We have an integrator who wants a benchtop XYZ gantry with an overhead vision sensor and an O-ring gripper. He'll take about 25 a year and fit each one to a single customer's assembly bench. Small O-rings, 7 mm bore and 1.5 mm cord, get tipped loose onto an A4 sheet. The machine finds one, picks it up, stretches it and leaves it on a chamfered 9.4 mm shaft. The shafts stand up to 40 mm above the bench. Later sites will have rings up to 10 mm bore, and I don't want a new gripper for those.

The tool has to cover 400 x 400 mm, at 500 mm/s across the bench and 300 mm/s up and down. It must carry 0.45 kg besides the gripper, because he'll hang his own bits on it. There's 24 V at 200 W and air at 6 bar on site. Everything has to stay within 1150 wide, 950 deep and 700 high wherever the axes are, not counting the leads that go off to the supply and the computer. Two people lift it onto the bench, so keep it under 30 kg.

It's an ordinary indoor workshop, up to 40 °C in summer, and nobody there will ever oil the axes. It should get a ring first time. When someone hits stop, motor power and gripper air must go off, the head mustn't crash down, and nothing may restart until a person resets it. The integrator does the guarding. Price is middle of the road: cheaper than an industrial robot cell, but not a hobby kit. How you make it and who supplies it is up to you.

---

**What the ring and the bench ask for**

- The closed fingertips must enter a 7 mm hole, so position at the tips matters more than force.
- Moving masses, estimated: bridge 6.1 kg, Y carriage 1.5 kg, Z slide with gripper 0.92 kg, payload 0.45 kg. X moves 9.0 kg, Y 2.9 kg and Z 1.4 kg.
- I allow 0.1 s to reach speed and a dry friction of 0.2.
  - X needs 9.0 × 5 + 0.2 × 88 = 63 N.
  - Y needs 2.9 × 5 + 0.2 × 28 = 20 N, plus some friction from the tool's overhang.
  - Z needs 1.4 × (9.8 + 3) = 18 N plus friction.

**Decisions**

1. **A bridge on two rails.** A single rail with a cantilever takes less bench. But dry guides have up to 0.29 mm of play, and over tracks 40 mm apart that becomes 0.29 × 400 / 40 = 2.9 mm at full reach. I set two X rails 668 mm apart and carry the bridge at both ends.

2. **A closed frame on legs.** Two cross members of 950 mm and two side members, all 40 mm slotted profile, are joined by die-cast brackets. The left side member also carries the controls. Feet and legs lift the underside to 70 mm, so the sheet slides in beneath.

3. **Dry guides, wider on the bridge.** Polymer liners run without grease on hard-anodised tracks, 10 mm across on X and Y and 6 mm on Z. One track of each axis guides; liners on the others float 0.3 mm sideways, so spacing errors do not jam them. The Y rail stands on edge with tracks 74 mm apart. The bench is 198 mm below its centre, so the play gives 0.29 × 198 / 74 = 0.8 mm there; 40 mm spacing would give 1.4 mm. The tool's weight hangs ahead of the tracks and holds this play to one side.

4. **Belts for X and Y.** A screw of 10 mm lead would turn at 3000 rpm for 500 mm/s, where a stepper on 24 V has little torque left. An AT5 belt on 14 teeth moves 70 mm a turn, so 429 rpm is enough. A NEMA 23 stepper gives 1.1 N m at that speed: 2π × 1.1 / 0.07 = 99 N, against 63 N on X. Y takes the same motor, to keep one type. Belt tension of 200 N exceeds the 114 N peak.

5. **One motor for both X rails.** Two motors would need a second drive and synchronising. A 10 mm cross shaft, 554 mm long, does it mechanically. With half the force on the far belt it carries 0.55 N m and twists 550 × 554 / (77,000 × 982) = 0.004 rad, or 0.045 mm at the belt. The coupling spiders add to that.

6. **A Z rail that travels.** A fixed rail would have to hang down to the work. Here the body stays on the bridge and the rail moves through it, driven by a plastic rack and a 14-tooth pinion at 44 mm a turn. The NEMA 17 motor gives 35 N running. An air cylinder would be simpler, but shaft heights differ from site to site.

7. **Six fingers inside the ring.** Suction has almost no flat surface to hold and cannot stretch a ring. Six tips, 6 mm across when closed, spread from inside.
   - At 2 mm of stroke the path round them is 30.4 mm: 38% more than the ring's 22.0 mm, and longer than the 29.5 mm round the shaft.
   - A 25 mm piston pushes the jaws through a 45° cone with 0.6 × π/4 × (25² − 5²) = 283 N.
   - A knurled ring sets the stroke from 2 to 6 mm. At 6 mm the path is 54 mm, which would stretch a 10 mm ring by 73%, so larger rings use a setting in between.
   - A second piston drives three blades 5 mm down, 2 mm past the tips, to push the ring off. They pass a shaft under 10 mm and are change parts for larger ones.

8. **A fixed sensor on a post.** A sensor on the bridge would have to travel to look and would need more moving cable. Fixed 515 mm above the bench, it has a clear view of the whole sheet while the bridge is parked. The 297 mm side needs a view of 2 × atan(148.5 / 515) = 32°. The Z rail at its highest passes 87 mm below the window.

9. **Stopping needs a brake.** The stop button opens both channels of a safety relay, which cuts the motor supply and the valve coils. Only the reset button closes it again. A relay on the Z drive then shorts the motor windings, which brake with up to 0.117 N m against 0.094 N m from the fully loaded slide. From rest the head sinks instead of dropping, but the margin is only a quarter, and shorted windings brake less at high speed, so a stop in a quick descent may drop it on a hand. Before release the Z motor must therefore get a spring-applied brake that lets go only while the safety relay is closed; it is longer and heavier on the bridge, so its room has to be checked.

**How 25 a year are made**

- No moulds of our own. Plates, mounts and slide housings are milled from 6061.
- Frame profiles are sawn. The rails are precision 6063 extrusions, gauged after anodising.
- End housings are bored from acetal. The 26 mm bearings press into 25.9 mm seats, which at nominal size stay tight to 59 °C.
- Pulley and shaft are one turned and hobbed stainless piece, so nothing can slip between them.
- The gripper is turned and milled: aluminium body, brass pistons, stainless jaws. Cone and slots are greased, as dry jaws would lock.
- Chain troughs are bent sheet steel; module cases and the cable guide are sintered PA12.
- Bought: motors, belts, bearings, liners, couplings, energy chains, sensor, valves, relays, profile fittings.

**Cables and hoses**

- A 60 mm wide chain serves the bridge and a 36 mm wide one the Y carriage. Cables are tied at both ends of each.
- Two 6 mm hoses pass through both chains and a printed guide, then arc down to the gripper.
- Five modules on a top-hat rail share a bus: supply, three stepper drives, inputs and outputs.

**Assembly and service**

1. Slide the nuts into the profiles, then bolt up the frame.
2. Press the bearings into the axis ends, build each belt axis and tension it from the end of the carriage plate.
3. Set down the left X axis, add the cross shaft and the right axis, and clamp only the left.
4. Fit the bridge, run it from end to end, then clamp the right rail where it settles.
5. Add the Z unit with its gripper, then chains, controls, post and sensor.
6. Lay cables and hoses, test the stop circuit, home Z first and calibrate the sensor.

The belt axes' liners clip out once an end housing is off and the slides are drawn from the rail. Bearing caps have a pry slot, and each ejector blade comes off with one screw.

**Check against the brief**

- Area 400 x 400 mm: met in travel, 470 x 440 mm, but the hoses hang free over only 395 mm of Y.
- Shafts 40 mm high: met, the tips rise 66 mm above the bench.
- 500 and 300 mm/s with 0.45 kg: met by calculation, to be tested. X needs 63 of 99 N and Z 18 of 35 N; the 17 N left cover friction from 85 N of side load.
- Ring onto a 9.4 mm shaft: at 2 mm of stroke the path is only 0.9 mm longer, which 0.15 mm of lost stroke uses up, so the stroke must be set higher; the push-off is to be tested.
- Rings to 10 mm bore: met by the stroke setting (38% stretch takes 43 of the 54 mm), with blades cut back for the larger shaft.
- First-time pick: not met on loose rails, otherwise to be tested. The tips have 0.5 mm of room all round. Z play of 0.07 to 0.29 mm over 68 mm of guide can move them 0.2 to 1.0 mm either way, so before release every Z rail must get liners bored to its gauged tracks, as the bought ones come in a single bore. With the tips 226 mm below the guide's middle, 0.5 × 68 / 226 = 0.15 mm of play already uses up the room, and the other axes and the sensor need a share. The sensor's view and resolution are not specified yet and must be fixed to suit.
- 24 V, 200 W: met, 7 A × 24 V = 168 W.
- Air at 6 bar: met, an estimated 12 N at each fingertip against a ring's pull of about 2 MPa × 1.8 mm² = 4 N.
- Space: met, about 1010 x 820 x 614 mm with cables and chain loops at the ends of travel.
- Under 30 kg: met at an estimated 24 to 27 kg, to be weighed with the Z brake.
- 40 °C: not shown. The bearing seats keep half their 0.1 mm squeeze when new, but creep is not counted and the bore still needs limits; seats, motors and drives to be tested warm.
- No oiling: met on the guides, which run dry. The pulley bearings must be specified as sealed and greased for life. The gripper's grease needs renewing when it is stripped.
- Stop and reset: met by the circuit for power, air and restart. Not yet met for the head: from rest it sinks at an estimated 15 to 35 mm/s, out of a quick descent it may drop, and it is not held (see 9); to be tested.
- Middle price: not costed; parts and labour at 25 a year must be priced first.

Other trade-offs: 84 mm of the 150 mm Z stroke lies below a flat bench and serves only sunken fixtures. The guides have no seals. The hoses lean on the right X carriage in the last 45 mm of Y and can chafe, so their guide must be moved. Buffers guard only the far ends of X and Y; at the home ends a runaway carriage meets the end housing, so these need buffers too.

Seven changes due before release are not yet in the model: it still has the Z motor without a brake, the Z liners in the single bore as bought, the hose guide in its old place, no buffers at the home ends, no limits on the bearing seats, no seals specified for the pulley bearings and no view or resolution for the sensor.

design.py (build123d, millimetres) builds the pieces and their assembly, and ends with product, the parts list, where each made piece names the folder of its shop programs. Its other words: bodies: what moves as one, the first standing still; joins: how the copies of a body hold; joints: a tree, each at 0 in the pose drawn; loops: pins that close a linkage; couples: gears, screws, belts and cables; followers: pushed along until they touch; springs: their two ends; order: each copy with the way it comes from, and how far; show: about six seconds of the product at work; beside: lies by the product; yearly: how many are made in a year; spec: the ratings, loads, sizes and flows of such a product; drives: what moves each axis; tools: tool points with their payload; harnesses: wires and cables with their ends, holds and runs, cut to length; tolerances: datums, sizes and fits that matter, by piece. Part 1 of 4:

FILE: design.py
"""Benchtop XYZ gantry with an overhead vision sensor and a six-finger O-ring gripper.

The robot's X axis runs from rear to front (y), its Y axis along the bridge (x)."""
import math
from functools import cache

from build123d import *


# Threads: pitch, tap drill, clearance hole, counterbore
PITCH = {3: 0.5, 4: 0.7, 5: 0.8, 6: 1, 8: 1.25}
TAP_DRILL = {3: 2.5, 4: 3.3, 5: 4.2, 6: 5, 8: 6.8}
CLEAR = {3: 3.4, 4: 4.5, 5: 5.5, 6: 6.6, 8: 9}
SPOTFACE = {3: 6.2, 4: 7.6, 5: 9.2, 6: 11, 8: 14}

# Frame of 40 x 40 profile with slot 8; the chain bracket is 20 x 20 with slot 5
BEAM, BAR = 40, 20
SLOT = {BEAM: (8.2, 4.5, 20.5, 8.4, 12.2), BAR: (5.2, 1.8, 11.5, 3.2, 6.5)}  # opening, lip, width, depth of its sides, depth
LIP_R = 0.5  # the lips of each slot are rounded where a hand meets them
CORE = {BEAM: 8, BAR: 5}  # thread that the core hole takes
CAP = {BEAM: 4, BAR: 2}
FOOT_H, LEG_L = 10, 60
FRAME_Z = FOOT_H + LEG_L + BEAM / 2
FRAME_TOP = FRAME_Z + BEAM / 2
CROSS_X, CROSS_L = -238, 950
REAR_Y, FRONT_Y = -58, -652
LEFT_X, RIGHT_X = -184, 682
SIDE_L = REAR_Y - FRONT_Y - BEAM
LEG_IN = 28
POST_X, POST_L, ARM_L = 312, 500, 310
ARM_Z = FRAME_TOP + POST_L - BEAM / 2
BRACKET_L, BRACKET_W, BRACKET_T, BRACKET_WEB, BRACKET_HOLES = 80, 38, 8, 5, (28, 62)

# Belt axes: x along the rail from its drive end, y across, z up from its base
RAIL_L, SPAN, X_RAIL_Y = 650, 668, -26
TRACK_D, TRACK_Z, BASE_H = 10, 28, 17.5
TRACK = {"X": 20, "Y": 37}  # half the distance of the tracks
BASE = {"X": 26, "Y": 38}  # half the rail's base
HOUSING = {"X": 36, "Y": 43}  # half the end housing
HOUSING_L, HOUSING_H, BELT_WINDOW = 52, 44, 40
AXLE_X, AXLE_Z = HOUSING_L / 2, HOUSING_H / 2
PORT_Y, PORT_Z = 16, 5.5  # screw ports of the rail
GROOVE_Z, GROOVE_H, GROOVE_DEEP = 7, 5, 4
BACK_SLOT = 27
BELT_PITCH, BELT_W, PULLEY_TEETH = 5, 16, 14  # AT5
FEED = BELT_PITCH * PULLEY_TEETH
PITCH_R = FEED / (2 * math.pi)
PULLEY_R, PULLEY_W, BELT_BACK, BELT_TOOTH = 10.53, 17, 1.5, 1.2
BELT_TOP = AXLE_Z + PULLEY_R + BELT_BACK
SHAFT_D, SHAFT_OUT, COLLAR_D, SEAT_D = 10, 20, 14, 10.01
BEARING_D, BEARING_SEAT, BEARING_W = 26, 25.9, 8  # bearing 6000; its seat in acetal stays tight up to 59 C
SHOULDER_D, END_FLOAT, WASHER_D, WASHER_T = 24, 0.3, 23.5, 2  # the shaft goes in through the shoulders with its washers on
BEARING_CAP_T, CAP_HOOK_L, CAP_HOOK_T, CAP_GAP, PRY_SLOT = 9, 6, 1, 8.5, (9, 7, 3.2)  # slot: radius, length, width
BARB, CAP_GROOVE_D, CAP_GROOVE_W, WASHER_GROOVE_D, WASHER_GROOVE_W = 0.3, 26.8, 1.6, 13.3, 2.15  # caps and washers snap into grooves
CARRIAGE_L, CARRIAGE_Z, CARRIAGE_TOP = 100, 37, 45
SLIDE_X, SLIDE_L, SLIDE_OUT, SLIDE_SCREW, SLIDE_SEAT, LINER_D = 33, 29, 17, 10, 5.2, 12
LINER_PLAY, LINER_FLOAT, TRACK_LIMITS = 0.14, 0.3, [-0.15, 0.07]  # one track of each axis guides; the liners on the others float sideways
MOUNT_HOLE_X = 43.5  # four M6 on 87 x 60
CLAMP_Z, CLAMP_START, CLAMP_END, CLAMP_TEETH, CLAMP_CHEEK, CLAMP_HEEL = 25.5, 2, 46.5, 6, 36, 36.8
CLAMP_SCREW_X, CLAMP_SCREW_Y, CLAMP_SEAT = 10.5, 11, 3.1
SHOULDER_SCREW_D, TAKE_UP, TENSION_Z, TENSION_THREAD, PUSH_PIN_L = 4, BELT_PITCH, 39.8, 13, 28
RAIL_CLAMP_Y, RAIL_CLAMP_T = 36, 6
RANGE = {"X": [-235, 235], "Y": [-158, 282], "Z": [-102, 48]}
SWITCH_AT = {"X": 79, "Y": 44}
SWITCH_L, SWITCH_W, SWITCH_H, SWITCH_Z, SWITCH_HOLES = 28, 11, 9, 12.2, ((-8, 2.3), (2, 2.3))
SWITCH_EYE, SWITCH_SPACER = 9, 4
FLAG_D, FLAG_L, FLAG_HEAD, FLAG_H = 5, 6, 8.5, 3.5  # a steel screw head passes 1.3 from the eye, the aluminium round it 4.8
BUFFER_D, BUFFER_L, BUFFER_STUD, BUFFER_AT, OVERRUN = 10, 8, 10, (11.5, 2), 2  # far ends of X and Y; its place is from the track
END_STOP_L, END_STOP_SCREWS, END_STOP_SEAT, FLANK_SCREW_Z = 20, (5, 15), 9, 14.5
END_STOP_TURNS = {"X": (0, 180), "Y": (0,)}  # the heavy bridge meets a stop on each flank of the left rail

# Motors and their flanges: NEMA 23 and NEMA 17
MOTOR_W, MOTOR_L, MOTOR_HOLES, MOTOR_PILOT, MOTOR_SHAFT, MOTOR_EAR = 56.4, 98, 47.14, 38.1, 6.35, 5
Z_MOTOR_W, Z_MOTOR_L, Z_MOTOR_HOLES, Z_MOTOR_PILOT, Z_MOTOR_SHAFT = 42.3, 70.4, 31, 22, 5
SOCKET_GAP, SOCKET_BACK, PLUG_H, PLUG_L = 21, 13, 27, 36
COUPLING_D, COUPLING_L, HUB_L, COUPLING_ROOM = 32, 32, 11, 34
FLANGE_W, FLANGE_SIDE_T, FLANGE_T, FLANGE_REBATE = 58, 14, 10, 2
FLANGE_HOLES, FLANGE_EDGE_SCREW = (28, 52), 16

BRIDGE_Y, TOOL_X = -319, 247

# Bridge
X_CARRIAGE_TOP = FRAME_TOP + CARRIAGE_TOP
MOUNT_T, MOUNT_H, MOUNT_STEP, MOUNT_SEAT, MOUNT_SCREWS = 15, 2 * HOUSING["Y"], 77, 33, (44, 58)
MOUNT_BACK = BRIDGE_Y + CARRIAGE_L / 2
Y_RAIL_X, Y_RAIL_Y, Y_RAIL_Z = 18, MOUNT_BACK - MOUNT_T, X_CARRIAGE_TOP + HOUSING["Y"]
CARRIAGE_AT = {"X": X_RAIL_Y - BRIDGE_Y, "Y": TOOL_X - Y_RAIL_X}

# Z axis: origin on the adapter plate's face at the height of the pinion
Z_PLATE_T, Z_RISE, Z_PLATE_LOW = 6, 28, -17
Z_BODY_W, Z_BODY_H, Z_BODY_D, Z_BODY_EAR, Z_MOTOR_SEAT, Z_BODY_HOLES = 54, 68, 53, 10.5, -20, (45, 40)
Z_CHANNEL, PINION_ROOM = 27, (18, 28)
Z_TRACK_X, Z_TRACK_Y, Z_TRACK_D, Z_LINER_D, Z_LINER_L = 15, -20, 6, 8, 16
NUB_AT, NUB_HOLE = 8, 3.2  # the nub of each liner catches in a cross hole
Z_RAIL_W, Z_RAIL_BACK, Z_RAIL_FLOOR, Z_RAIL_FACE, Z_RAIL_L, Z_RAIL_LOW = 24, -6, -14, -18, 224, -85
Z_PORT_X, Z_PORT_Y, Z_END_H, TOOL_SCREW_X = 7, -11, 15, 19
MODULE, PINION_TEETH, PINION_SHIFT, BACKLASH, PINION_Y = 1, 14, 0.3, 0.08, -32
RACK_W, RACK_L, RACK_SCREWS = 10, 222, (-88, 0, 88)
RACK_LINE = Z_RAIL_FLOOR - PINION_Y - MODULE * (PINION_TEETH / 2 + PINION_SHIFT)
Z_MOTOR_PLATE_T, Z_MOTOR_SCREW_Z, Z_END_FRONT, Z_SWITCH = 3, 27, -29, (-2, -39.3)
Z_FLAG = (Z_SWITCH[0] - SWITCH_EYE, Z_END_FRONT, -5)
UPRIGHT_Y, UPRIGHT_LOW, UPRIGHT_L, UPRIGHT_SCREW_Z, CHAIN_BAR_L = -27, -68, 240, 24, 121
GUIDE_Z, GUIDE_AT, GUIDE_HOLES = 88, (14, 32), ((9, 11.8, -10), (-9, 11.4, 0))  # holes: height, bore, turn; the loops that leave them clear the post
GUIDE_SCREW = 25
Z_TIE = (17, -43)  # the Z motor's two cables are tied down on the Z body, clear of the post
STRAP_END, STRAP_LOW, STRAP_TOP, STRAP_SLOT = -42, 76, 100, (-26, 12, 6.6)  # slot: middle, length, width
STRAP_STEM, STRAP_SCREWS = 14, (2, 18)
TOOL_Y, ADAPTER_D, ADAPTER_T, SPACER_T = -23, 58, 12, 6

# Gripper: origin on its mounting face, the fingers point down
GRIPPER_D, GRIPPER_CIRCLE, GRIPPER_BODY_L = 50, 35, 43
GRIPPER_SCREWS, GRIPPER_DOWELS = (60, 180, 300), (90, 270)
AIR_X, AIR_Y, AIR_Z = 22.5, 5.5, -6
JAW_BORE, EJECTOR_BORE, BORE_STEP, ROOF, ROD_D = 25, 16, -30, -4, 5
SEAL_DEEP = 1.28  # squeezes a cord of 1.5 by 15%
JAW_STROKE, JAW_STROKE_LEAST, EJECTOR_STROKE, RING_TURN = 6, 2, 5, 30  # the least stroke stretches a ring of 7 bore by 38%
RING_D, SPIGOT_D, HEAD_TOP, HEAD_FACE, HEAD_BORE, HEAD_SCREW_R = 52, 46, -49, -66, 19, 19.5
JAW_W, JAW_FOOT_W, JAW_TOP, JAW_FOOT, JAW_FACE, JAW_LUG, JAW_SCREW_R = 5, 8, -55, -60, -70.5, 9.5, 17
JAW_SPRING_Z, SLEEVE_SEAT, STAR_T, EJECTOR_SCREW_R, EJECTOR_PIN_R = -52, -54, 4, 21, 16
PIN_SEAT, PIN_FREE, SPRING_PIN_X, GUIDE_PIN_DEEP = 2.48, 2.6, 5.5, 10.5  # dowels of 2.5: pressed in, and sliding
FINGER_FOOT, FINGER_L, FINGER_CHEEK, FINGER_SET, TIP_R, TIP_L = 8.5, 19.5, 1.5, 5.3, 2.8, 3
EJECTOR_L, EJECTOR_CLEAR_D = 17, 10  # the blades pass the shaft of 9.4 that takes a ring 7 x 1.5
JAW_ANGLES, EJECTOR_ANGLES, HEAD_SCREWS = range(30, 360, 60), (0, 120, 240), (60, 180, 300)  # the head screws lie open between the ejector jaws
SPRINGS = {"Jaw spring": (0.4, 4, 9, 17.5, 13.4), "Piston spring": (1, 8, 12, 34, 24), "Ejector spring": (1.2, 14.5, 3, 22, 13)}  # wire, outside, coils, free, fitted

# Energy chains: pitch, height, width, links, floor of the end brackets, distance of their screws
CHAIN = {"X": (25, 23, 60, 26, 5.5, 30), "Y": (20, 18, 36, 29, 3, 15)}
CHAIN_LANES = {"X": (-17, -4, 11), "Y": (-6.5, 6.5)}
CHAIN_BEND, BRACKET_SCREW, COMB = 30, 17, (26, 42)
SHEET_T, CARRIER_T = 2, 5
X_CHAIN_X, X_CHAIN_FIXED, X_CHAIN_MOVING = -87, -392, -283
Y_CHAIN_Y, Y_CHAIN_FIXED = -266, 274
X_TROUGH, X_TROUGH_W, X_TROUGH_EAR = (-350, -695), 62, 40
TROUGH_ARM_Y, TROUGH_ARM_L = X_CHAIN_FIXED + BRACKET_SCREW, 112
Y_TROUGH, Y_TROUGH_W, Y_TROUGH_TOP, Y_TROUGH_SCREWS = (215, 598), 38, 243, (235, 405, 578)

# Controls on a top-hat rail 35 x 7.5 (EN 60715)
DIN_H, DIN_Y, DIN_L, DIN_SCREWS = 7.5, -205, 330, (10, 290)
DIN_TOP = FRAME_TOP + DIN_H
MODULE_Y, MODULE_PITCH, MODULE_T, MODULE_W, MODULE_H, MODULE_SKIN = -289, 22.6, 22.2, 99, 105, 1  # 22.5 less room for printing
TERMINALS = ((38.5, 73), (27, 91))  # inner lower corner of the lower and the upper terminal
TERMINAL_D, TERMINAL_H, TERMINAL_PITCH = 11, 14, 5
TERMINAL_PINS = [(-4, -6 + TERMINAL_PITCH * k) for k in range(4)]
BOARD_T, BOARD_Y, BOARD_SCREWS, BOARD_RESTS = 1.6, 4.6, ((-41, 62), (41, 17)), ((41, 62), (-41, 17))
BOARD_OUTLINE = [(10, 3), (10, 11), (46.5, 11), (46.5, 71), (37.5, 71), (37.5, 84.5), (26, 84.5), (26, 102.5)]
RELAY_Y, BLOCK_Y, BLOCK_T = -408, -420, 6.2
VALVE_Y, EARTH_Y, SAFETY_Y, STOP_Y = -246, -271, -520, -600  # valves, earth terminal, safety relay and stop button
SAFETY_TIERS = ((41, 62), (30, 84))  # mouths of the safety relay's lower and upper terminals

# Vision sensor
SENSOR_Y, SENSOR_Z, SENSOR_W, SENSOR_L, SENSOR_HOOD, SENSOR_H = -366, 515, 42, 60, 10, 48
SENSOR_HOLES, SENSOR_SOCKETS, SENSOR_PLUG_L = ((-24, 44), (24, 44)), ((-6, 35), (8, 26)), 48
SENSOR_PLATE_T, SENSOR_PLATE_SCREW = 10, 21
SENSOR_KEY_W, SENSOR_KEYS = 12, ((-24, -20.5), (-18, -14.5))

CUT = Mode.SUBTRACT
EAST, WEST, NORTH, SOUTH, UP, DOWN = (1, 0, 0), (-1, 0, 0), (0, 1, 0), (0, -1, 0), (0, 0, 1), (0, 0, -1)
SIDES = (-1, 1)


# ---------------------------------------------------------------- features

def polar(r, angle):
    return r * math.cos(math.radians(angle)), r * math.sin(math.radians(angle))


def corners(across, along):
    return [(i * across / 2, j * along / 2) for i in SIDES for j in SIDES]


def both_sides(half):
    """A closed outline from its right half."""
    return half + [(-x, y) for x, y in reversed(half) if x]


def aim(at, z=UP, x=None):
    return Location(Plane(origin=at, x_dir=x, z_dir=z))


def block(x0, x1, y0, y1, z0, z1, mode=Mode.ADD):
    with Locations(((x0 + x1) / 2, (y0 + y1) / 2, (z0 + z1) / 2)):
        Box(abs(x1 - x0), abs(y1 - y0), abs(z1 - z0), mode=mode)


def boss(at, way, d, length, mode=Mode.ADD):
    with Locations(aim(at, way)):
        Cylinder(d / 2, length, align=(Align.CENTER, Align.CENTER, Align.MIN), mode=mode)


def hole(at, way, d, depth):
    boss(at, way, d, depth, CUT)


def lead_in(at, way, d, size):
    with Locations(aim(at, way)):
        Cone(d / 2 + size, d / 2, size, align=(Align.CENTER, Align.CENTER, Align.MIN), mode=CUT)


def blind_thread(at, way, d, depth):
    hole(at, way, d, depth)
    hole(at, way, TAP_DRILL[d], depth + 2 * PITCH[d])


def counterbored(at, way, d, depth, seat):
    hole(at, way, CLEAR[d], depth)
    hole(at, way, SPOTFACE[d], seat)


def countersunk(at, way, d, depth):
    hole(at, way, CLEAR[d], depth)
    lead_in(at, way, CLEAR[d], (2.24 * d - CLEAR[d]) / 2)  # ISO 10642


def outline(points, radius=0):
    with BuildSketch() as sketch:
        with BuildLine():
            Polyline(*points, close=True)
        make_face()
        if radius:
            fillet(sketch.vertices(), radius)
    return sketch.sketch


def both_flanks(half):
    """An outline that is mirrored about the x axis."""
    return outline(half + [(x, -y) for x, y in reversed(half)])


def rounded(x0, x1, y0, y1, radius):
    return outline([(x0, y0), (x1, y0), (x1, y1), (x0, y1)], radius)


def prism(sketch, plane, start, end, mode=Mode.ADD):
    extrude(plane.offset(start) * sketch, amount=end - start, dir=plane.z_dir, mode=mode)


def turned(profile, mode=Mode.ADD):
    revolve(Plane.XZ * outline(profile), Axis.Z, mode=mode)


def hexagon(across):
    return outline([polar(across / math.sqrt(3), 60 * k) for k in range(6)])


def t_slot(size):
    """The groove of a slotted profile, from its face at y = 0 upward."""
    opening, lip, width, side, depth = SLOT[size]
    return outline(both_sides([(opening / 2, -1), (opening / 2, lip), (width / 2, lip), (width / 2, side), (width / 2 - depth + side, depth)]))


# ---------------------------------------------------------------- frame

@cache
def profile_section(size):
    with BuildSketch() as section:
        RectangleRounded(size, size, size / 10)
        for angle in range(0, 360, 90):
            add(Rot(0, 0, angle) * Pos(0, -size / 2) * t_slot(size), mode=CUT)
            fillet(section.vertices().sort_by_distance((*polar(size / 2, angle - 90), 0))[:2], LIP_R)
        Circle(TAP_DRILL[CORE[size]] / 2, mode=CUT)
        if size == BEAM:
            with GridLocations(30, 30, 2, 2):
                RectangleRounded(6, 6, 1.5, mode=CUT)
    return section.sketch


def make_cross_member():
    with BuildPart() as member:
        extrude(profile_section(BEAM), amount=CROSS_L)
    return member.part


def side_member(with_arm):
    with BuildPart() as member:
        extrude(profile_section(BEAM), amount=SIDE_L)
        for z in (LEG_IN, SIDE_L - LEG_IN):  # leg screws
            counterbored((0, BEAM / 2, z), SOUTH, 8, BEAM, SLOT[BEAM][4])
        if with_arm:  # screw of the trough arm
            counterbored((-BEAM / 2, 0, REAR_Y - BEAM / 2 - TROUGH_ARM_Y), EAST, 8, BEAM, SLOT[BEAM][4])
    return member.part


def make_left_side_member():
    return side_member(True)


def make_right_side_member():
    return side_member(False)


def make_trough_arm():
    with BuildPart() as arm:
        extrude(profile_section(BEAM), amount=TROUGH_ARM_L)
        hole((0, 0, 0), UP, 8, 20)
    return arm.part


def make_leg():
    with BuildPart() as leg:
        extrude(profile_section(BEAM), amount=LEG_L)
        hole((0, 0, 0), UP, 8, 20)
        hole((0, 0, LEG_L), DOWN, 8, 20)
    return leg.part


def make_post():
    with BuildPart() as post:
        extrude(profile_section(BEAM), amount=POST_L)
    return post.part


def make_sensor_arm():
    with BuildPart() as arm:
        extrude(profile_section(BEAM), amount=ARM_L)
    return arm.part


def make_sensor_plate():
    """In the sensor's coordinates."""
    face, arm = SENSOR_W / 2, ARM_Z - SENSOR_Z
    with BuildPart() as plate:
        prism(rounded(-32, 32, 38, arm + BEAM / 2, 2), Plane.YZ, face, face + SENSOR_PLATE_T)
        for y, z in SENSOR_HOLES:
            hole((face, y, z), EAST, 4, SENSOR_PLATE_T)
        for side in SIDES:
            counterbored((face, side * SENSOR_PLATE_SCREW, arm), EAST, 5, SENSOR_PLATE_T, 5)
    return plate.part


# ---------------------------------------------------------------- belt axes

def rail_section(axis):
    track, base = TRACK[axis], BASE[axis]
    with BuildSketch() as section:
        add(outline(both_sides([(base, 0), (base, GROOVE_Z), (base - GROOVE_DEEP, GROOVE_Z), (base - GROOVE_DEEP, GROOVE_Z + GROOVE_H), (base, GROOVE_Z + GROOVE_H),
                                (base, BASE_H), (track - 3, BASE_H), (track - 1.6, TRACK_Z - 4), (track - 4.5, TRACK_Z), (track - 8, BASE_H)])))
        with Locations((-track, TRACK_Z), (track, TRACK_Z)):
            Circle(TRACK_D / 2)
        add(rounded(-10, 10, 2, BASE_H - 2, 1), mode=CUT)  # way of the belt's return run
        for side in SIDES:
            add(rounded(side * 12, side * (base - 9.5), 9.5, BASE_H - 2, 1), mode=CUT)
            with Locations((side * PORT_Y, PORT_Z)):
                Circle(TAP_DRILL[4] / 2, mode=CUT)
            if axis == "Y":
                add(Pos(side * BACK_SLOT, 0) * t_slot(BAR), mode=CUT)
    return section.sketch


def switch_place(axis):
    """The home switch sits on the rail's flank, on the motor's side."""
    side = -1 if axis == "X" else 1
    return aim((SWITCH_AT[axis], side * BASE[axis], SWITCH_Z), (0, side, 0), (-side, 0, 0))


def end_stop_places(axis):
    """Where a slide would meet a buffer, just past the far end of the range."""
    middle = CARRIAGE_AT[axis] + RANGE[axis][1] + OVERRUN + SLIDE_X + SLIDE_L / 2 + BUFFER_L + END_STOP_L / 2
    return [Pos(middle, 0, 0) * Rot(0, 0, turn) * Pos(-END_STOP_L / 2, -BASE[axis], 0) for turn in END_STOP_TURNS[axis]]


def belt_rail(axis):
    with BuildPart() as rail:
        prism(rail_section(axis), Plane.YZ, 0, RAIL_L)
        for side in SIDES:
            hole((0, side * PORT_Y, PORT_Z), EAST, 4, 12)
            hole((RAIL_L, side * PORT_Y, PORT_Z), WEST, 4, 12)
        with Locations(switch_place(axis)):
            for x, y in SWITCH_HOLES:
                blind_thread((x, y, 0), DOWN, 3, 7.8)
        with Locations(*end_stop_places(axis)):
            for x in END_STOP_SCREWS:
                blind_thread((x, 0, FLANK_SCREW_Z), NORTH, 3, 7.8)
    return rail.part


def make_x_rail():
    return belt_rail("X")


def make_y_rail():
    return belt_rail("Y")


def buffer_seats(axis):
    """A stop that serves on both flanks takes its buffer at either end."""
    y, z = BASE[axis] - TRACK[axis] - BUFFER_AT[0], TRACK_Z + BUFFER_AT[1]
    return [Pos(END_STOP_L / 2, y, z) * Rot(0, 0, turn) * aim((-END_STOP_L / 2, 0, 0), WEST) for turn in END_STOP_TURNS[axis]]


def end_stop(axis):
    """Origin at the foot of the rail's flank; its tongue in the rail's groove keeps it from tipping"""
    _, y, z = buffer_seats(axis)[0].position
    inner, outer, top, low, high = y + BUFFER_D / 2, y - 8, z + BUFFER_D / 2, GROOVE_Z + 0.15, GROOVE_Z + GROOVE_H - 0.15
    with BuildPart() as stop:
        block(0, END_STOP_L, outer, inner, low, top)
        block(0, END_STOP_L, inner, 0, low, BASE_H + 2)
        block(0, END_STOP_L, 0, GROOVE_DEEP - 0.5, low, high)
        with Locations(*buffer_seats(axis)):
            blind_thread((0, 0, 0), DOWN, 4, BUFFER_STUD + 1.5)
        for x in END_STOP_SCREWS:
            counterbored((x, outer, FLANK_SCREW_Z), NORTH, 3, -outer, -outer - END_STOP_SEAT)
    return stop.part


def make_x_end_stop():
    return end_stop("X")


def make_y_end_stop():
    return end_stop("Y")


def make_rail_clamp():
    near, far, top = BASE["X"] + 0.3, 44, GROOVE_Z + GROOVE_H - 0.5
    with BuildPart() as clamp:  # it stands on its heel, so the screw presses the lip into the rail's groove
        prism(outline([(far, 0), (far, RAIL_CLAMP_T), (near + 4, RAIL_CLAMP_T), (near + 4, top), (near - 3.8, top), (near - 3.8, GROOVE_Z),
                       (near, GROOVE_Z), (near, 0.5), (far - 3, 0.5), (far - 3, 0)]), Plane.YZ, -18, 18)
        hole((0, RAIL_CLAMP_Y, 0), UP, CLEAR[5], RAIL_CLAMP_T)
    return clamp.part


def seat_depth(side):
    """Each outer ring stops on a shoulder; one seat is deeper, so that the bearings are not set against each other."""
    return BEARING_CAP_T + BEARING_W + END_FLOAT * (side > 0)


def end_housing(axis):
    half = HOUSING[axis]
    with BuildPart() as housing:
        block(-HOUSING_L, 0, -half, half, 0, HOUSING_H)
        fillet(housing.edges().filter_by(Axis.Y).group_by(Axis.Z)[-1], 2)
        hole((-AXLE_X, -half, AXLE_Z), NORTH, SHOULDER_D, 2 * half)
        prism(rounded(-12.5, 12.5, AXLE_Z - 14, AXLE_Z + 14, 6.5), Plane.YZ, -BELT_WINDOW, 0, CUT)
        for side in SIDES:
            hole((-AXLE_X, side * half, AXLE_Z), (0, -side, 0), BEARING_SEAT, seat_depth(side))
            lead_in((-AXLE_X, side * half, AXLE_Z), (0, -side, 0), BEARING_SEAT, 0.5)
            hole((-AXLE_X, side * (half - BEARING_CAP_T), AXLE_Z), (0, side, 0), CAP_GROOVE_D, CAP_GROOVE_W)
            counterbored((-HOUSING_L, side * PORT_Y, PORT_Z), EAST, 4, HOUSING_L, 12)
        for z, y in corners(*FLANGE_HOLES):
            blind_thread((-HOUSING_L, y, AXLE_Z + z), EAST, 4, 12.5)
    return housing.part


def make_x_end_housing():
    return end_housing("X")


def make_y_end_housing():
    return end_housing("Y")


def shaft_end(axis, driven):
    """Radius and place along one half of a pulley shaft, from the pulley outward."""
    shoulder = HOUSING[axis] - BEARING_CAP_T - BEARING_W
    seat_end, r = shoulder + BEARING_W, SHAFT_D / 2
    end = HOUSING[axis] + SHAFT_OUT if driven else seat_end + 1
    tail = [(SEAT_D / 2, seat_end), (r, seat_end + 0.5), (r, end - 0.5)] if driven else [(SEAT_D / 2, end - 0.5)]
    return [(COLLAR_D / 2, PULLEY_W / 2), (COLLAR_D / 2, shoulder - 0.5), (COLLAR_D / 2 - 0.5, shoulder), (SEAT_D / 2, shoulder), *tail, (r - 0.5, end)]


def washer_groove(side):
    near, far = side * PULLEY_W / 2, side * (PULLEY_W / 2 + WASHER_GROOVE_W)
    return [(WASHER_GROOVE_D / 2, near), (WASHER_GROOVE_D / 2, far), (COLLAR_D / 2, far), (COLLAR_D / 2, near)]


def pulley_shaft(axis, low_end, high_end):
    gap = [(9.3, 6.8), (9.5, 8.3), (9.9, 9.2), (10.9, 11.6)]  # half an AT5 groove, by radius and angle, with 0.1 of play at each flank
    with BuildPart() as shaft:
        low, high = [(r, -z) for r, z in reversed(shaft_end(axis, low_end))], shaft_end(axis, high_end)
        turned([(0, low[0][1]), *low, (PULLEY_R, -PULLEY_W / 2), (PULLEY_R, PULLEY_W / 2), *high, (0, high[-1][1])])
        with BuildSketch() as grooves:
            with PolarLocations(0, PULLEY_TEETH):
                add(outline([polar(r, -a) for r, a in reversed(gap)] + [polar(r, a) for r, a in gap]))
        extrude(grooves.sketch, amount=PULLEY_W / 2, both=True, mode=CUT)
        for side in SIDES:
            turned(washer_groove(side), CUT)
    return shaft.part


def make_left_drive_pulley():
    return pulley_shaft("X", True, True)


def make_right_drive_pulley():
    return pulley_shaft("X", True, False)


def make_x_idler_pulley():
    return pulley_shaft("X", False, False)


def make_y_drive_pulley():
    return pulley_shaft("Y", False, True)


def make_y_idler_pulley():
    return pulley_shaft("Y", False, False)


WASHER_BORE_R = COLLAR_D / 2 - BARB
WASHER_PROFILE = [(WASHER_BORE_R, 0.7), (WASHER_BORE_R + 0.4, 0), (WASHER_D / 2 - 1, 0), (WASHER_D / 2, 0.3), (WASHER_D / 2, WASHER_T), (WASHER_BORE_R, WASHER_T)]


def make_belt_washer():
    with BuildPart() as washer:
        turned(WASHER_PROFILE)
    return washer.part


def bearing_cap_profile(bore):
    r, catch = BEARING_SEAT / 2, CAP_GROOVE_W - BARB  # its hooks touch the outer ring only, and the backs of their barbs slope by 45 degrees
    return [(bore / 2, CAP_HOOK_L), (r - CAP_HOOK_T, CAP_HOOK_L), (r - CAP_HOOK_T, 0), (r - 0.2, 0), (r + BARB, catch - 0.2), (r + BARB, catch), (r, CAP_GROOVE_W),
            (r, BEARING_CAP_T), (bore / 2, BEARING_CAP_T)]


def bearing_cap(bore):
    with BuildPart() as cap:
        turned(bearing_cap_profile(bore))
        with PolarLocations(0, 3):  # three cuts across the skirt leave six springy hooks
            block(-BEARING_D, BEARING_D, -CAP_GAP / 2, CAP_GAP / 2, 0, CAP_HOOK_L, CUT)
        with BuildSketch():  # a screwdriver prises it out here
            with Locations((PRY_SLOT[0], 0)):
                SlotOverall(*PRY_SLOT[1:], rotation=90)
        extrude(amount=BEARING_CAP_T, mode=CUT)
    return cap.part


def make_bearing_cap():
    return bearing_cap(0)


def make_open_bearing_cap():
    return bearing_cap(SHAFT_D + 1)


def carriage_plate(axis):
    half, row = TRACK[axis] + SLIDE_OUT, TRACK[axis] + SLIDE_SCREW
    thick = CARRIAGE_TOP - CARRIAGE_Z
    with BuildPart() as plate:
        prism(rounded(-CARRIAGE_L / 2, CARRIAGE_L / 2, -half, half, 1), Plane.XY, CARRIAGE_Z, CARRIAGE_TOP)
        block(-CARRIAGE_L / 2, CARRIAGE_L / 2, -BELT_W / 2, BELT_W / 2, BELT_TOP, CARRIAGE_Z)  # the belt's ends are clamped against this rib
        for x, y in corners(2 * SLIDE_X, 2 * row):
            counterbored((x, y, CARRIAGE_TOP), DOWN, 5, thick, SLIDE_SEAT)  # the play lets each slide settle on its track
        for y in (row, -row if axis == "X" else Z_PLATE_LOW):
            for side in SIDES:
                hole((side * MOUNT_HOLE_X, y, CARRIAGE_TOP), DOWN, 6, thick)
        for side in SIDES:  # one clamp is screwed fast; two set screws in the plate's end push the other along its slots, each by a pin
            y = side * CLAMP_SCREW_Y
            counterbored((-CLAMP_SCREW_X, y, CARRIAGE_TOP), DOWN, 3, thick, CLAMP_SEAT)
            for width, depth in ((SHOULDER_SCREW_D + 0.2, thick), (7.4, CLAMP_SEAT)):
                with BuildSketch(Plane.XY.offset(CARRIAGE_TOP)):
                    with Locations((CLAMP_SCREW_X, y)):
                        SlotCenterToCenter(TAKE_UP, width)
                extrude(amount=-depth, mode=CUT)
            hole((CARRIAGE_L / 2, y, TENSION_Z), WEST, 4, TENSION_THREAD)
            hole((CARRIAGE_L / 2, y, TENSION_Z), WEST, TAP_DRILL[4], CARRIAGE_L / 2 - CLAMP_SCREW_X)
    return plate.part


def make_x_carriage_plate():
    return carriage_plate("X")


def make_y_carriage_plate():
    return carriage_plate("Y")


def make_slide_housing():
    half = CARRIAGE_Z - TRACK_Z
    with BuildPart() as housing:
        prism(rounded(-7.5, SLIDE_OUT, -half, half, 1), Plane.YZ, -SLIDE_L / 2, SLIDE_L / 2)
        hole((-SLIDE_L / 2, 0, 0), EAST, LINER_D, SLIDE_L)
        block(-SLIDE_L, SLIDE_L, -10, -1, -10, 1, CUT)  # the track's neck passes here
        block(-SLIDE_L, SLIDE_L, SLIDE_SCREW - 4.5, SLIDE_OUT, -half, FLAG_H - half, CUT)  # keeps the aluminium out of the home switch's reach
        hole((0, SLIDE_SCREW, half), DOWN, 5, 2 * half)  # its screw from above, a switch flag from below
    return housing.part


CLAMP_LAND, CLAMP_GAP = AXLE_Z + PULLEY_R, 3.7  # AT5


def make_belt_clamp():
    """Its cheeks stand up beside the belt and take the screws; their heels keep it from tipping"""
    gaps = [CLAMP_START + BELT_PITCH * (3 + k) for k in range(CLAMP_TEETH + 1)]
    with BuildPart() as clamp:
        prism(both_flanks([(CLAMP_START, 14), (CLAMP_SCREW_X + 3, 14), (CLAMP_SCREW_X + 7, 10), (CLAMP_END, 10)]), Plane.XY, CLAMP_Z, CLAMP_LAND)
        with Locations(*[(x, 0, CLAMP_LAND) for x in gaps]):
            Box(CLAMP_GAP, 30, 2 * BELT_TOOTH, mode=CUT)
        block(0, gaps[0], -15, 15, CLAMP_LAND - BELT_TOOTH, CLAMP_LAND, CUT)
        for side in SIDES:
            for end, top in ((CLAMP_SCREW_X + 3, CLAMP_CHEEK), (CLAMP_START + 3, CLAMP_HEEL)):
                block(CLAMP_START, end, side * (BELT_W / 2 + 0.2), side * 14, CLAMP_Z, top)
            hole((CLAMP_SCREW_X, side * CLAMP_SCREW_Y, CLAMP_Z), UP, 3, CLAMP_CHEEK - CLAMP_Z)
    return clamp.part


def make_flange_motor_plate():
    """Origin on the shaft, at the face toward the coupling."""
    edge = -AXLE_X - FLANGE_REBATE
    with BuildPart() as plate:
        block(edge, FLANGE_W / 2, -FLANGE_W / 2, FLANGE_W / 2, 0, FLANGE_T)
        hole((0, 0, 0), UP, MOTOR_PILOT + 0.1, FLANGE_T)  # NEMA 23
        lead_in((0, 0, FLANGE_T), DOWN, MOTOR_PILOT + 0.1, 0.4)
        for x, y in corners(MOTOR_HOLES, MOTOR_HOLES):
            hole((x, y, 0), UP, 4, FLANGE_T)
        for side in SIDES:
            blind_thread((edge, side * FLANGE_EDGE_SCREW, FLANGE_T / 2), EAST, 4, 9.5)
    return plate.part


def flange_side_plate(axis):
    """Origin in the middle of the drive pulley, z toward the motor."""
    seat, back = HOUSING[axis] + COUPLING_ROOM, -AXLE_X - FLANGE_SIDE_T
    with BuildPart() as plate:
        block(back, -AXLE_X, -FLANGE_W / 2, FLANGE_W / 2, -HOUSING["X"], seat + FLANGE_T)
        block(-AXLE_X - FLANGE_REBATE, 0, -FLANGE_W, FLANGE_W, seat, seat + FLANGE_T, CUT)
        if axis == "Y":  # room for the bridge mount
            prism(rounded(AXLE_Z - 0.5, FLANGE_W, -FLANGE_W, HOUSING[axis] + 5, 4.5), Plane.YZ, -AXLE_X - 3.5, 0, CUT)
        for y, z in corners(*FLANGE_HOLES) + [(side * FLANGE_EDGE_SCREW, seat + FLANGE_T / 2) for side in SIDES]:
            countersunk((back, y, z), EAST, 4, FLANGE_SIDE_T)
    return plate.part


def make_x_flange_side_plate():
    return flange_side_plate("X")


def make_y_flange_side_plate():
    return flange_side_plate("Y")


CROSS_SHAFT_L = SPAN - 2 * (HOUSING["X"] + SHAFT_OUT + 1)


def make_cross_shaft():
    with BuildPart() as shaft:
        boss((0, 0, 0), UP, SHAFT_D, CROSS_SHAFT_L)
    return shaft.part


def bridge_mount(inward, outer, step):
    """Origin on the X carriage, in the middle of its rear edge."""
    with BuildPart() as mount:
        shape = [(-outer, 0), (MOUNT_SCREWS[1] + 8, 0), (MOUNT_SCREWS[1] + 8, MOUNT_STEP), (step, MOUNT_STEP), (step, MOUNT_H), (-outer, MOUNT_H)]
        with BuildSketch(Plane.XZ) as face:
            add(outline([(inward * x, z) for x, z in shape]))
            fillet(face.vertices().sort_by_distance((inward * step, MOUNT_STEP, 0))[0], 6.5)
        extrude(amount=MOUNT_T, dir=SOUTH)
        for side in SIDES:
            counterbored((side * (TRACK["X"] + SLIDE_SCREW), MOUNT_HOLE_X - CARRIAGE_L / 2, MOUNT_H), DOWN, 6, MOUNT_H, MOUNT_H - MOUNT_SEAT)
            for x in MOUNT_SCREWS:
                hole((inward * x, 0, HOUSING["Y"] + side * BACK_SLOT), SOUTH, CLEAR[5], MOUNT_T)
            if inward > 0:
                blind_thread((side * 14, -MOUNT_T / 2, MOUNT_H), DOWN, 4, 10.5)  # chain carrier
    return mount.part


def make_left_bridge_mount():
    return bridge_mount(1, 37, 38)


def make_right_bridge_mount():
    return bridge_mount(-1, 52, 17)


# ---------------------------------------------------------------- Z axis

Z_PLATE_HOLES = [(side * MOUNT_HOLE_X, z - Z_RISE) for side in SIDES for z in (TRACK["Y"] + SLIDE_SCREW, Z_PLATE_LOW)]


def make_z_adapter_plate():
    with BuildPart() as plate:
        prism(rounded(-CARRIAGE_L / 2, CARRIAGE_L / 2, Z_PLATE_LOW - Z_RISE - 7, TRACK["Y"] + SLIDE_OUT - Z_RISE, 1), Plane.XZ, -Z_PLATE_T, 0)
        for x, z in Z_PLATE_HOLES:
            hole((x, 0, z), NORTH, CLEAR[6], Z_PLATE_T)
        for x, z in corners(*Z_BODY_HOLES):
            countersunk((x, Z_PLATE_T, z), SOUTH, 4, Z_PLATE_T)
        for z in STRAP_SCREWS:
            hole((0, 0, z), NORTH, 4, Z_PLATE_T)
    return plate.part


def make_cable_strap():
    """It stands on the Z adapter plate behind the rail, and keeps hoses and cables off it."""
    half, foot = STRAP_STEM / 2, STRAP_SCREWS[0] - 7
    with BuildPart() as strap:
        with BuildSketch():
            add(outline([(half, foot), (half, STRAP_TOP), (STRAP_END, STRAP_TOP), (STRAP_END, STRAP_LOW), (-half, STRAP_LOW), (-half, foot)], 3))
            with Locations((STRAP_SLOT[0], (STRAP_LOW + STRAP_TOP) / 2)):
                SlotOverall(*STRAP_SLOT[1:], mode=CUT)
            with Locations(*[(0, z) for z in STRAP_SCREWS]):
                Circle(CLEAR[4] / 2, mode=CUT)
        extrude(amount=SHEET_T)
    return strap.part


def make_z_body():
    half, high = Z_BODY_W / 2, Z_BODY_H / 2
    with BuildPart() as body:
        block(-half, half, -Z_BODY_D, 0, -high, high)
        block(-half, Z_MOTOR_SEAT, -Z_BODY_D, -Z_BODY_EAR, -high, high, CUT)
        block(-Z_RAIL_W / 2 - 1, Z_RAIL_W / 2 + 1, -Z_CHANNEL, 0, -high, high, CUT)  # way of rail and rack
        hole((Z_MOTOR_SEAT, PINION_Y, 0), EAST, *PINION_ROOM)  # room of the pinion
        for side in SIDES:
            hole((side * Z_TRACK_X, Z_TRACK_Y, -high), UP, Z_LINER_D, Z_BODY_H)
            blind_thread((Z_MOTOR_SEAT, PINION_Y, side * Z_MOTOR_SCREW_Z), EAST, 4, 10.5)
            blind_thread((half, UPRIGHT_Y, side * UPRIGHT_SCREW_Z), WEST, 4, 8)
        for x, z in corners(Z_BODY_W, Z_BODY_H - 2 * NUB_AT):
            hole((x, Z_TRACK_Y, z), (-x, 0, 0), NUB_HOLE, half - Z_TRACK_X)
        for x, z in corners(*Z_BODY_HOLES):
            blind_thread((x, 0, z), SOUTH, 4, 7.2)
        for x, y in SWITCH_HOLES:
            blind_thread((Z_SWITCH[0] - x, Z_SWITCH[1] + y, -high), UP, 3, 8)
    return body.part


def make_z_motor_plate():
    """Origin on the shaft, at the face that lies on the Z body."""
    with BuildPart() as plate:
        prism(rounded(-21, 21, -Z_BODY_H / 2, Z_BODY_H / 2, 2), Plane.XY, 0, Z_MOTOR_PLATE_T)
        hole((0, 0, 0), UP, Z_MOTOR_PILOT + 0.3, Z_MOTOR_PLATE_T)  # NEMA 17
        for x, y in corners(Z_MOTOR_HOLES, Z_MOTOR_HOLES):
            countersunk((x, y, 0), UP, 3, Z_MOTOR_PLATE_T)
        for side in SIDES:
            hole((0, side * Z_MOTOR_SCREW_Z, 0), UP, CLEAR[4], Z_MOTOR_PLATE_T)
    return plate.part


def z_rail_section():
    half = Z_RAIL_W / 2
    with BuildSketch() as section:
        add(outline(both_sides([(half, Z_RAIL_BACK), (half, Z_TRACK_Y + 1.5), (Z_TRACK_X, Z_TRACK_Y + 1.5), (Z_TRACK_X, Z_TRACK_Y - 1.5),
                                (half - 3, Z_TRACK_Y - 1.5), (half - 3, Z_RAIL_FACE), (RACK_W / 2 + 0.15, Z_RAIL_FACE), (RACK_W / 2 + 0.15, Z_RAIL_FLOOR)])))
        for side in SIDES:
            with Locations((side * Z_TRACK_X, Z_TRACK_Y)):
                Circle(Z_TRACK_D / 2)
            with Locations((side * Z_PORT_X, Z_PORT_Y)):
                Circle(TAP_DRILL[4] / 2, mode=CUT)
    return section.sketch


def make_z_rail():
    half = Z_RAIL_L / 2
    with BuildPart() as rail:
        prism(z_rail_section(), Plane.XY, -half, half)
        for x, z in corners(2 * Z_PORT_X, Z_RAIL_L):
            hole((x, Z_PORT_Y, z), (0, 0, -z), 4, 11.5)
        for z in RACK_SCREWS:
            countersunk((0, Z_RAIL_BACK, z), SOUTH, 3, Z_RAIL_BACK - Z_RAIL_FLOOR)
    return rail.part


RACK_GAPS = 33  # each side of the middle


def make_rack():
    """It lies on y = 0, and its teeth point to -y."""
    slope, mid = math.tan(math.radians(20)), math.pi * MODULE / 4 + BACKLASH / 2
    with BuildPart() as rack:
        block(-RACK_W / 2, RACK_W / 2, -RACK_LINE - MODULE, 0, -RACK_L / 2, RACK_L / 2)
        gap = both_sides([(mid - 1.25 * MODULE * slope, 1.25 * MODULE), (mid + 1.25 * MODULE * slope, -1.25 * MODULE)])
        with BuildSketch(Plane.YZ):
            with Locations(*[(-RACK_LINE, k * math.pi * MODULE) for k in range(-RACK_GAPS, RACK_GAPS + 1)]):
                add(outline([(depth, along) for along, depth in gap]))
        extrude(amount=RACK_W, both=True, mode=CUT)
        for z in RACK_SCREWS:
            blind_thread((0, 0, z), SOUTH, 3, 6.8)
    return rack.part


PINION_R = MODULE * (PINION_TEETH / 2 + 1 + PINION_SHIFT)
PINION_HUB_R, PINION_HUB_END, PINION_SCREW = 5.9, 13, 9


def make_pinion():
    pressure, pitch_r = math.radians(20), MODULE * PINION_TEETH / 2
    base_r, root_r = pitch_r * math.cos(pressure), PINION_R - 2.25 * MODULE
    gap = MODULE * (math.pi / 2 - 2 * PINION_SHIFT * math.tan(pressure)) + BACKLASH

    def flank(r):
        roll = math.acos(base_r / r)
        return math.degrees(gap / (2 * pitch_r) + math.tan(roll) - roll - math.tan(pressure) + pressure)

    with BuildPart() as pinion:
        turned([(2.51, -RACK_W / 2), (PINION_R, -RACK_W / 2), (PINION_R, RACK_W / 2), (PINION_HUB_R, RACK_W / 2), (PINION_HUB_R, PINION_HUB_END), (2.81, PINION_HUB_END), (2.51, PINION_HUB_END - 0.3)])
        with BuildSketch(mode=Mode.PRIVATE) as space:
            with BuildLine():
                low, high = ([polar(r, side * flank(r)) for r in (base_r, pitch_r + 0.4, PINION_R + 0.2)] for side in SIDES)
                ThreePointArc(*low)
                ThreePointArc(*high)
                Polyline(low[2], (PINION_R + 1, 0), high[2])
                Polyline(low[0], polar(root_r + 0.2, -4.2), polar(root_r, -2), polar(root_r, 2), polar(root_r + 0.2, 4.2), high[0])
            make_face()
        with BuildSketch():
            with PolarLocations(0, PINION_TEETH):
                add(space.sketch)
        extrude(amount=RACK_W / 2, both=True, mode=CUT)
        hole((0, 0, PINION_SCREW), EAST, 3, PINION_HUB_R)  # set screw on the flat of the motor's shaft
    return pinion.part


def make_z_end_piece():
    """The lower one: its upper face, on z = 0, lies on the rail's end."""
    with BuildPart() as piece:
        prism(rounded(-26, 26, Z_END_FRONT, -5, 3), Plane.XY, -Z_END_H, 0)
        blind_thread(Z_FLAG, NORTH, FLAG_D, 7)
        for side in SIDES:
            counterbored((side * Z_PORT_X, Z_PORT_Y, -Z_END_H), UP, 4, Z_END_H, 5)
            counterbored((side * TOOL_SCREW_X, Z_PORT_Y, 0), DOWN, 4, Z_END_H, 5)
    return piece.part


def make_tool_adapter():
    """Origin on the tool axis, at its underside."""
    with BuildPart() as adapter:
        boss((0, 0, 0), UP, ADAPTER_D, ADAPTER_T)
        block(26, 40, -40, 40, 0, ADAPTER_T, CUT)  # flats that pass the upright and the Z adapter plate
        block(-40, 40, -TOOL_Y - 1, 40, 0, ADAPTER_T, CUT)
        for angle in GRIPPER_SCREWS:
            counterbored((*polar(GRIPPER_CIRCLE / 2, angle), ADAPTER_T), DOWN, 6, ADAPTER_T, 6.5)
        for angle in GRIPPER_DOWELS:
            hole((*polar(GRIPPER_CIRCLE / 2, angle), 0), UP, 5.03, ADAPTER_T)
        for side in SIDES:
            hole((side * TOOL_SCREW_X, Z_PORT_Y - TOOL_Y, 0), UP, 4, ADAPTER_T)
    return adapter.part


def make_tool_spacer():
    with BuildPart() as spacer:
        boss((0, 0, 0), UP, GRIPPER_D, SPACER_T)
        for angle in GRIPPER_SCREWS:
            hole((*polar(GRIPPER_CIRCLE / 2, angle), 0), UP, CLEAR[6], SPACER_T)
        for angle in GRIPPER_DOWELS:
            hole((*polar(GRIPPER_CIRCLE / 2, angle), 0), UP, CLEAR[5], SPACER_T)
    return spacer.part


# ---------------------------------------------------------------- gripper

GRIPPER_OUTSIDE = [(GRIPPER_D / 2 - 0.5, 0), (GRIPPER_D / 2, -0.5), (GRIPPER_D / 2, 1.2 - GRIPPER_BODY_L), (SPIGOT_D / 2 - 0.04, 1.2 - GRIPPER_BODY_L), (SPIGOT_D / 2 - 0.04, -GRIPPER_BODY_L)]
GRIPPER_INSIDE = [(JAW_BORE / 2 + 0.4, -GRIPPER_BODY_L), (JAW_BORE / 2, 1 - GRIPPER_BODY_L), (JAW_BORE / 2, BORE_STEP), (EJECTOR_BORE / 2 + 0.3, BORE_STEP), (EJECTOR_BORE / 2, BORE_STEP + 0.6), (EJECTOR_BORE / 2, ROOF)]
AIR_DUCT_X = 9.5


def make_gripper_body():
    with BuildPart() as body:
        turned([(0, 0), *GRIPPER_OUTSIDE, *GRIPPER_INSIDE, (0, ROOF)])
        block(AIR_X, 30, -20, 20, -14, 0, CUT)
        block(-30, -23.5, -20, 20, -34, -12, CUT)  # flat for a sensor bracket
        for side, reach in ((-1, AIR_DUCT_X), (1, 3)):  # M5 ports: jaws, ejector
            blind_thread((AIR_X, side * AIR_Y, AIR_Z), WEST, 5, 5.5)
            hole((AIR_X, side * AIR_Y, AIR_Z), WEST, 2, AIR_X - reach)
        hole((-GRIPPER_D / 2, 0, -20.5), EAST, 2, 20)  # vent of the ejector's spring room
        hole((AIR_DUCT_X, -AIR_Y, BORE_STEP), UP, 2.8, AIR_Z - BORE_STEP + 1.5)
        for angle in GRIPPER_SCREWS:
            blind_thread((*polar(GRIPPER_CIRCLE / 2, angle), 0), DOWN, 6, 10)
        for angle in GRIPPER_DOWELS:
            hole((*polar(GRIPPER_CIRCLE / 2, angle), 0), DOWN, 4.98, 8)
            hole((*polar(GRIPPER_CIRCLE / 2, angle), 0), DOWN, 4.8, 9)
        for angle in HEAD_SCREWS:
            blind_thread((*polar(HEAD_SCREW_R, angle), -GRIPPER_BODY_L), UP, 3, 7)
    return body.part


def sealed_rim(r, bore, top, land):
    """Chamfer, land and the groove of an O-ring of 1.5 cord in that bore, from the top downward."""
    return [(r - 0.3, top), (r, top - 0.3), (r, top - land), (bore / 2 - SEAL_DEEP, top - land), (bore / 2 - SEAL_DEEP, top - land - 2), (r, top - land - 2)]


JAW_PISTON_R, JAW_PISTON_TOP, CONE_TOP, CONE_END, SPRING_SEAT = JAW_BORE / 2 - 0.04, BORE_STEP - 1, -39, -46.2, -36
ROD_BORE_R, ROD_GROOVE_R, SPRING_SEAT_R = ROD_D / 2 + 0.05, ROD_D / 2 + SEAL_DEEP, 4.25
JAW_PISTON_RIM, CONE = sealed_rim(JAW_PISTON_R, JAW_BORE, JAW_PISTON_TOP, 1.5), [(JAW_PISTON_R, CONE_TOP), (JAW_PISTON_R + CONE_END - CONE_TOP, CONE_END)]


def rod_groove(top):
    return [(ROD_BORE_R, top - 3.5), (ROD_GROOVE_R, top - 3.5), (ROD_GROOVE_R, top - 1.5), (ROD_BORE_R, top - 1.5)]

def make_jaw_piston():
    with BuildPart() as piston:
        turned([(ROD_BORE_R, JAW_PISTON_TOP), *JAW_PISTON_RIM, *CONE, (SPRING_SEAT_R, CONE_END), (SPRING_SEAT_R, SPRING_SEAT), (ROD_BORE_R, SPRING_SEAT), *rod_groove(JAW_PISTON_TOP)])
    return piston.part


PLUG_TOP, PLUG_R, PLUG_FLANGE_R = BORE_STEP + 5, EJECTOR_BORE / 2 + 0.03, 9.25  # pressed in, 0.06 tight
PLUG_RIM = sealed_rim(PLUG_R, EJECTOR_BORE, PLUG_TOP, 1)


def make_cylinder_plug():
    with BuildPart() as plug:
        turned([(ROD_BORE_R, PLUG_TOP), *PLUG_RIM, (PLUG_R, BORE_STEP), (PLUG_FLANGE_R, BORE_STEP), (PLUG_FLANGE_R, JAW_PISTON_TOP), (ROD_BORE_R, JAW_PISTON_TOP), *rod_groove(PLUG_TOP)])
    return plug.part


EJECTOR_PISTON_R, EJECTOR_CROWN, EJECTOR_SKIRT, ROD_TOP = EJECTOR_BORE / 2 - 0.04, -7.5, -12, -11
EJECTOR_STOP, EJECTOR_RIM = PLUG_TOP + EJECTOR_STROKE, sealed_rim(EJECTOR_PISTON_R, EJECTOR_BORE, EJECTOR_CROWN, 1.3)
EJECTOR_BOSS, EJECTOR_STEM = [(4, ROOF), (4, EJECTOR_CROWN)], [(EJECTOR_PISTON_R, EJECTOR_SKIRT), (4.5, EJECTOR_SKIRT), (4.5, EJECTOR_STOP)]
ROD_PROFILE, ROD_THREAD = [(ROD_D / 2 - 0.4, ROD_TOP), (ROD_D / 2, ROD_TOP - 0.8), (ROD_D / 2, HEAD_FACE + 0.6), (ROD_D / 2 - 0.3, HEAD_FACE)], 6


def make_ejector_piston():
    stop = EJECTOR_STOP
    with BuildPart() as piston:
        turned([(0, ROOF), *EJECTOR_BOSS, *EJECTOR_RIM, *EJECTOR_STEM, (0, stop)])
        hole((0, 0, stop), UP, ROD_D - 0.03, ROD_TOP - stop)
        hole((0, 0, stop), UP, 4.8, ROD_TOP - stop + 1)
        lead_in((0, 0, stop), UP, ROD_D - 0.03, 0.3)
    return piston.part


def make_ejector_rod():
    with BuildPart() as rod:
        turned([(0, ROD_TOP), *ROD_PROFILE, (0, HEAD_FACE)])
        blind_thread((0, 0, HEAD_FACE), UP, 3, ROD_THREAD)
    return rod.part


PISTON_ROOM_D, PISTON_ROOM_DEEP = JAW_BORE + 0.4, 3


def make_setting_ring():
    """Six ramps inside stop the jaws' lugs after 2 to 6 mm, as it is turned; the head screws clamp it. Its rim is knurled."""
    top, far, near = -GRIPPER_BODY_L, math.hypot(JAW_LUG + JAW_STROKE, JAW_W / 2), math.hypot(JAW_LUG + JAW_STROKE_LEAST, JAW_W / 2)
    with BuildPart() as ring:
        turned([(0, top), (SPIGOT_D / 2, top), (SPIGOT_D / 2, top + 1), (RING_D / 2, top + 1), (RING_D / 2, HEAD_TOP - 1), (SPIGOT_D / 2, HEAD_TOP - 1), (SPIGOT_D / 2, HEAD_TOP), (0, HEAD_TOP)])
        with BuildSketch(Plane.XY.offset(HEAD_TOP)):
            with BuildLine():
                for a in JAW_ANGLES:
                    ThreePointArc(polar(far, a - 16), polar(far, a), polar(far, a + 10))
                    ThreePointArc(polar(far, a + 10), polar((far + near) / 2, a + 24.5), polar(near, a + 39))
                    Polyline(polar(near, a + 39), polar(near, a + 43), polar(far, a + 44))
            make_face()
            for a in HEAD_SCREWS:
                SlotArc(Edge.make_circle(HEAD_SCREW_R, start_angle=a, end_angle=a + RING_TURN), CLEAR[3])
        extrude(amount=top - HEAD_TOP, dir=UP, mode=CUT)
        hole((0, 0, top), DOWN, PISTON_ROOM_D, PISTON_ROOM_DEEP)
    return ring.part


HEAD_OUTSIDE = [(SPIGOT_D / 2 - 0.34, HEAD_TOP), (SPIGOT_D / 2 - 0.04, HEAD_TOP - 0.3), (SPIGOT_D / 2 - 0.04, SLEEVE_SEAT), (GRIPPER_D / 2, SLEEVE_SEAT), (GRIPPER_D / 2, HEAD_FACE)]


def make_gripper_head():
    with BuildPart() as head:
        turned([(0, HEAD_TOP), *HEAD_OUTSIDE, (0, HEAD_FACE)])
        hole((0, 0, HEAD_TOP), DOWN, HEAD_BORE, HEAD_TOP - JAW_FOOT)
        hole((0, 0, HEAD_FACE), UP, 2 * ROD_BORE_R, 10)
        with PolarLocations(0, len(JAW_ANGLES), JAW_ANGLES[0]):  # T-slots
            block(0, 30, -JAW_W / 2 - 0.04, JAW_W / 2 + 0.04, JAW_FOOT, HEAD_TOP, CUT)
            block(0, 30, -JAW_FOOT_W / 2 - 0.25, JAW_FOOT_W / 2 + 0.25, JAW_FOOT, JAW_TOP, CUT)
            block(8.5, 30, -JAW_W / 2 - 0.04, JAW_W / 2 + 0.04, HEAD_FACE, JAW_FOOT, CUT)
            hole((8.5, 0, HEAD_FACE), UP, JAW_W + 0.08, JAW_FOOT - HEAD_FACE)
        for angle in HEAD_SCREWS:
            counterbored((*polar(HEAD_SCREW_R, angle), HEAD_FACE), UP, 3, HEAD_TOP - HEAD_FACE, 4)
        hole((*polar(EJECTOR_PIN_R, EJECTOR_ANGLES[0]), HEAD_FACE), UP, PIN_FREE, GUIDE_PIN_DEEP)  # a long dowel in here keeps the ejector from turning
    return head.part


SLEEVE_PROFILE = [(SPIGOT_D / 2, SLEEVE_SEAT + 0.5), (SPIGOT_D / 2 + 0.5, SLEEVE_SEAT), (GRIPPER_D / 2, SLEEVE_SEAT), (GRIPPER_D / 2, HEAD_TOP - 1.1), (SPIGOT_D / 2, HEAD_TOP - 1.1)]


def make_spring_sleeve():
    """It backs the outer ends of the six jaw springs."""
    with BuildPart() as sleeve:
        turned(SLEEVE_PROFILE)
    return sleeve.part


JAW_INNER, JAW_WING, JAW_OUTER, LUG_TOP = 4.6, 8.6, 24.5, -44
JAW_BEVEL = JAW_PISTON_R + LUG_TOP - CONE_TOP - JAW_INNER


def make_jaw():
    """Its wedge and its foot run in MoS2 grease: dry, they would lock. A dowel in the lug guides its spring."""
    inner, outer = JAW_INNER, JAW_OUTER
    with BuildPart() as jaw:
        prism(outline([(inner, JAW_FOOT + 0.04), (8.5, JAW_FOOT + 0.04), (8.5, JAW_FACE), (outer, JAW_FACE), (outer, JAW_TOP - 0.04), (JAW_LUG, JAW_TOP - 0.04), (JAW_LUG, LUG_TOP),
                       (inner + JAW_BEVEL, LUG_TOP), (inner, LUG_TOP - JAW_BEVEL)]), Plane.XZ, -JAW_W / 2, JAW_W / 2)
        prism(both_flanks([(outer, JAW_FOOT_W / 2), (JAW_WING, JAW_FOOT_W / 2), (JAW_WING - 4, JAW_W / 2)]), Plane.XY, JAW_FOOT + 0.04, JAW_TOP - 0.04)
        blind_thread((JAW_SCREW_R, 0, JAW_FACE), UP, 3, 8.5)
        hole((inner, 0, JAW_SPRING_Z), EAST, PIN_SEAT, JAW_LUG - inner)
    return jaw.part
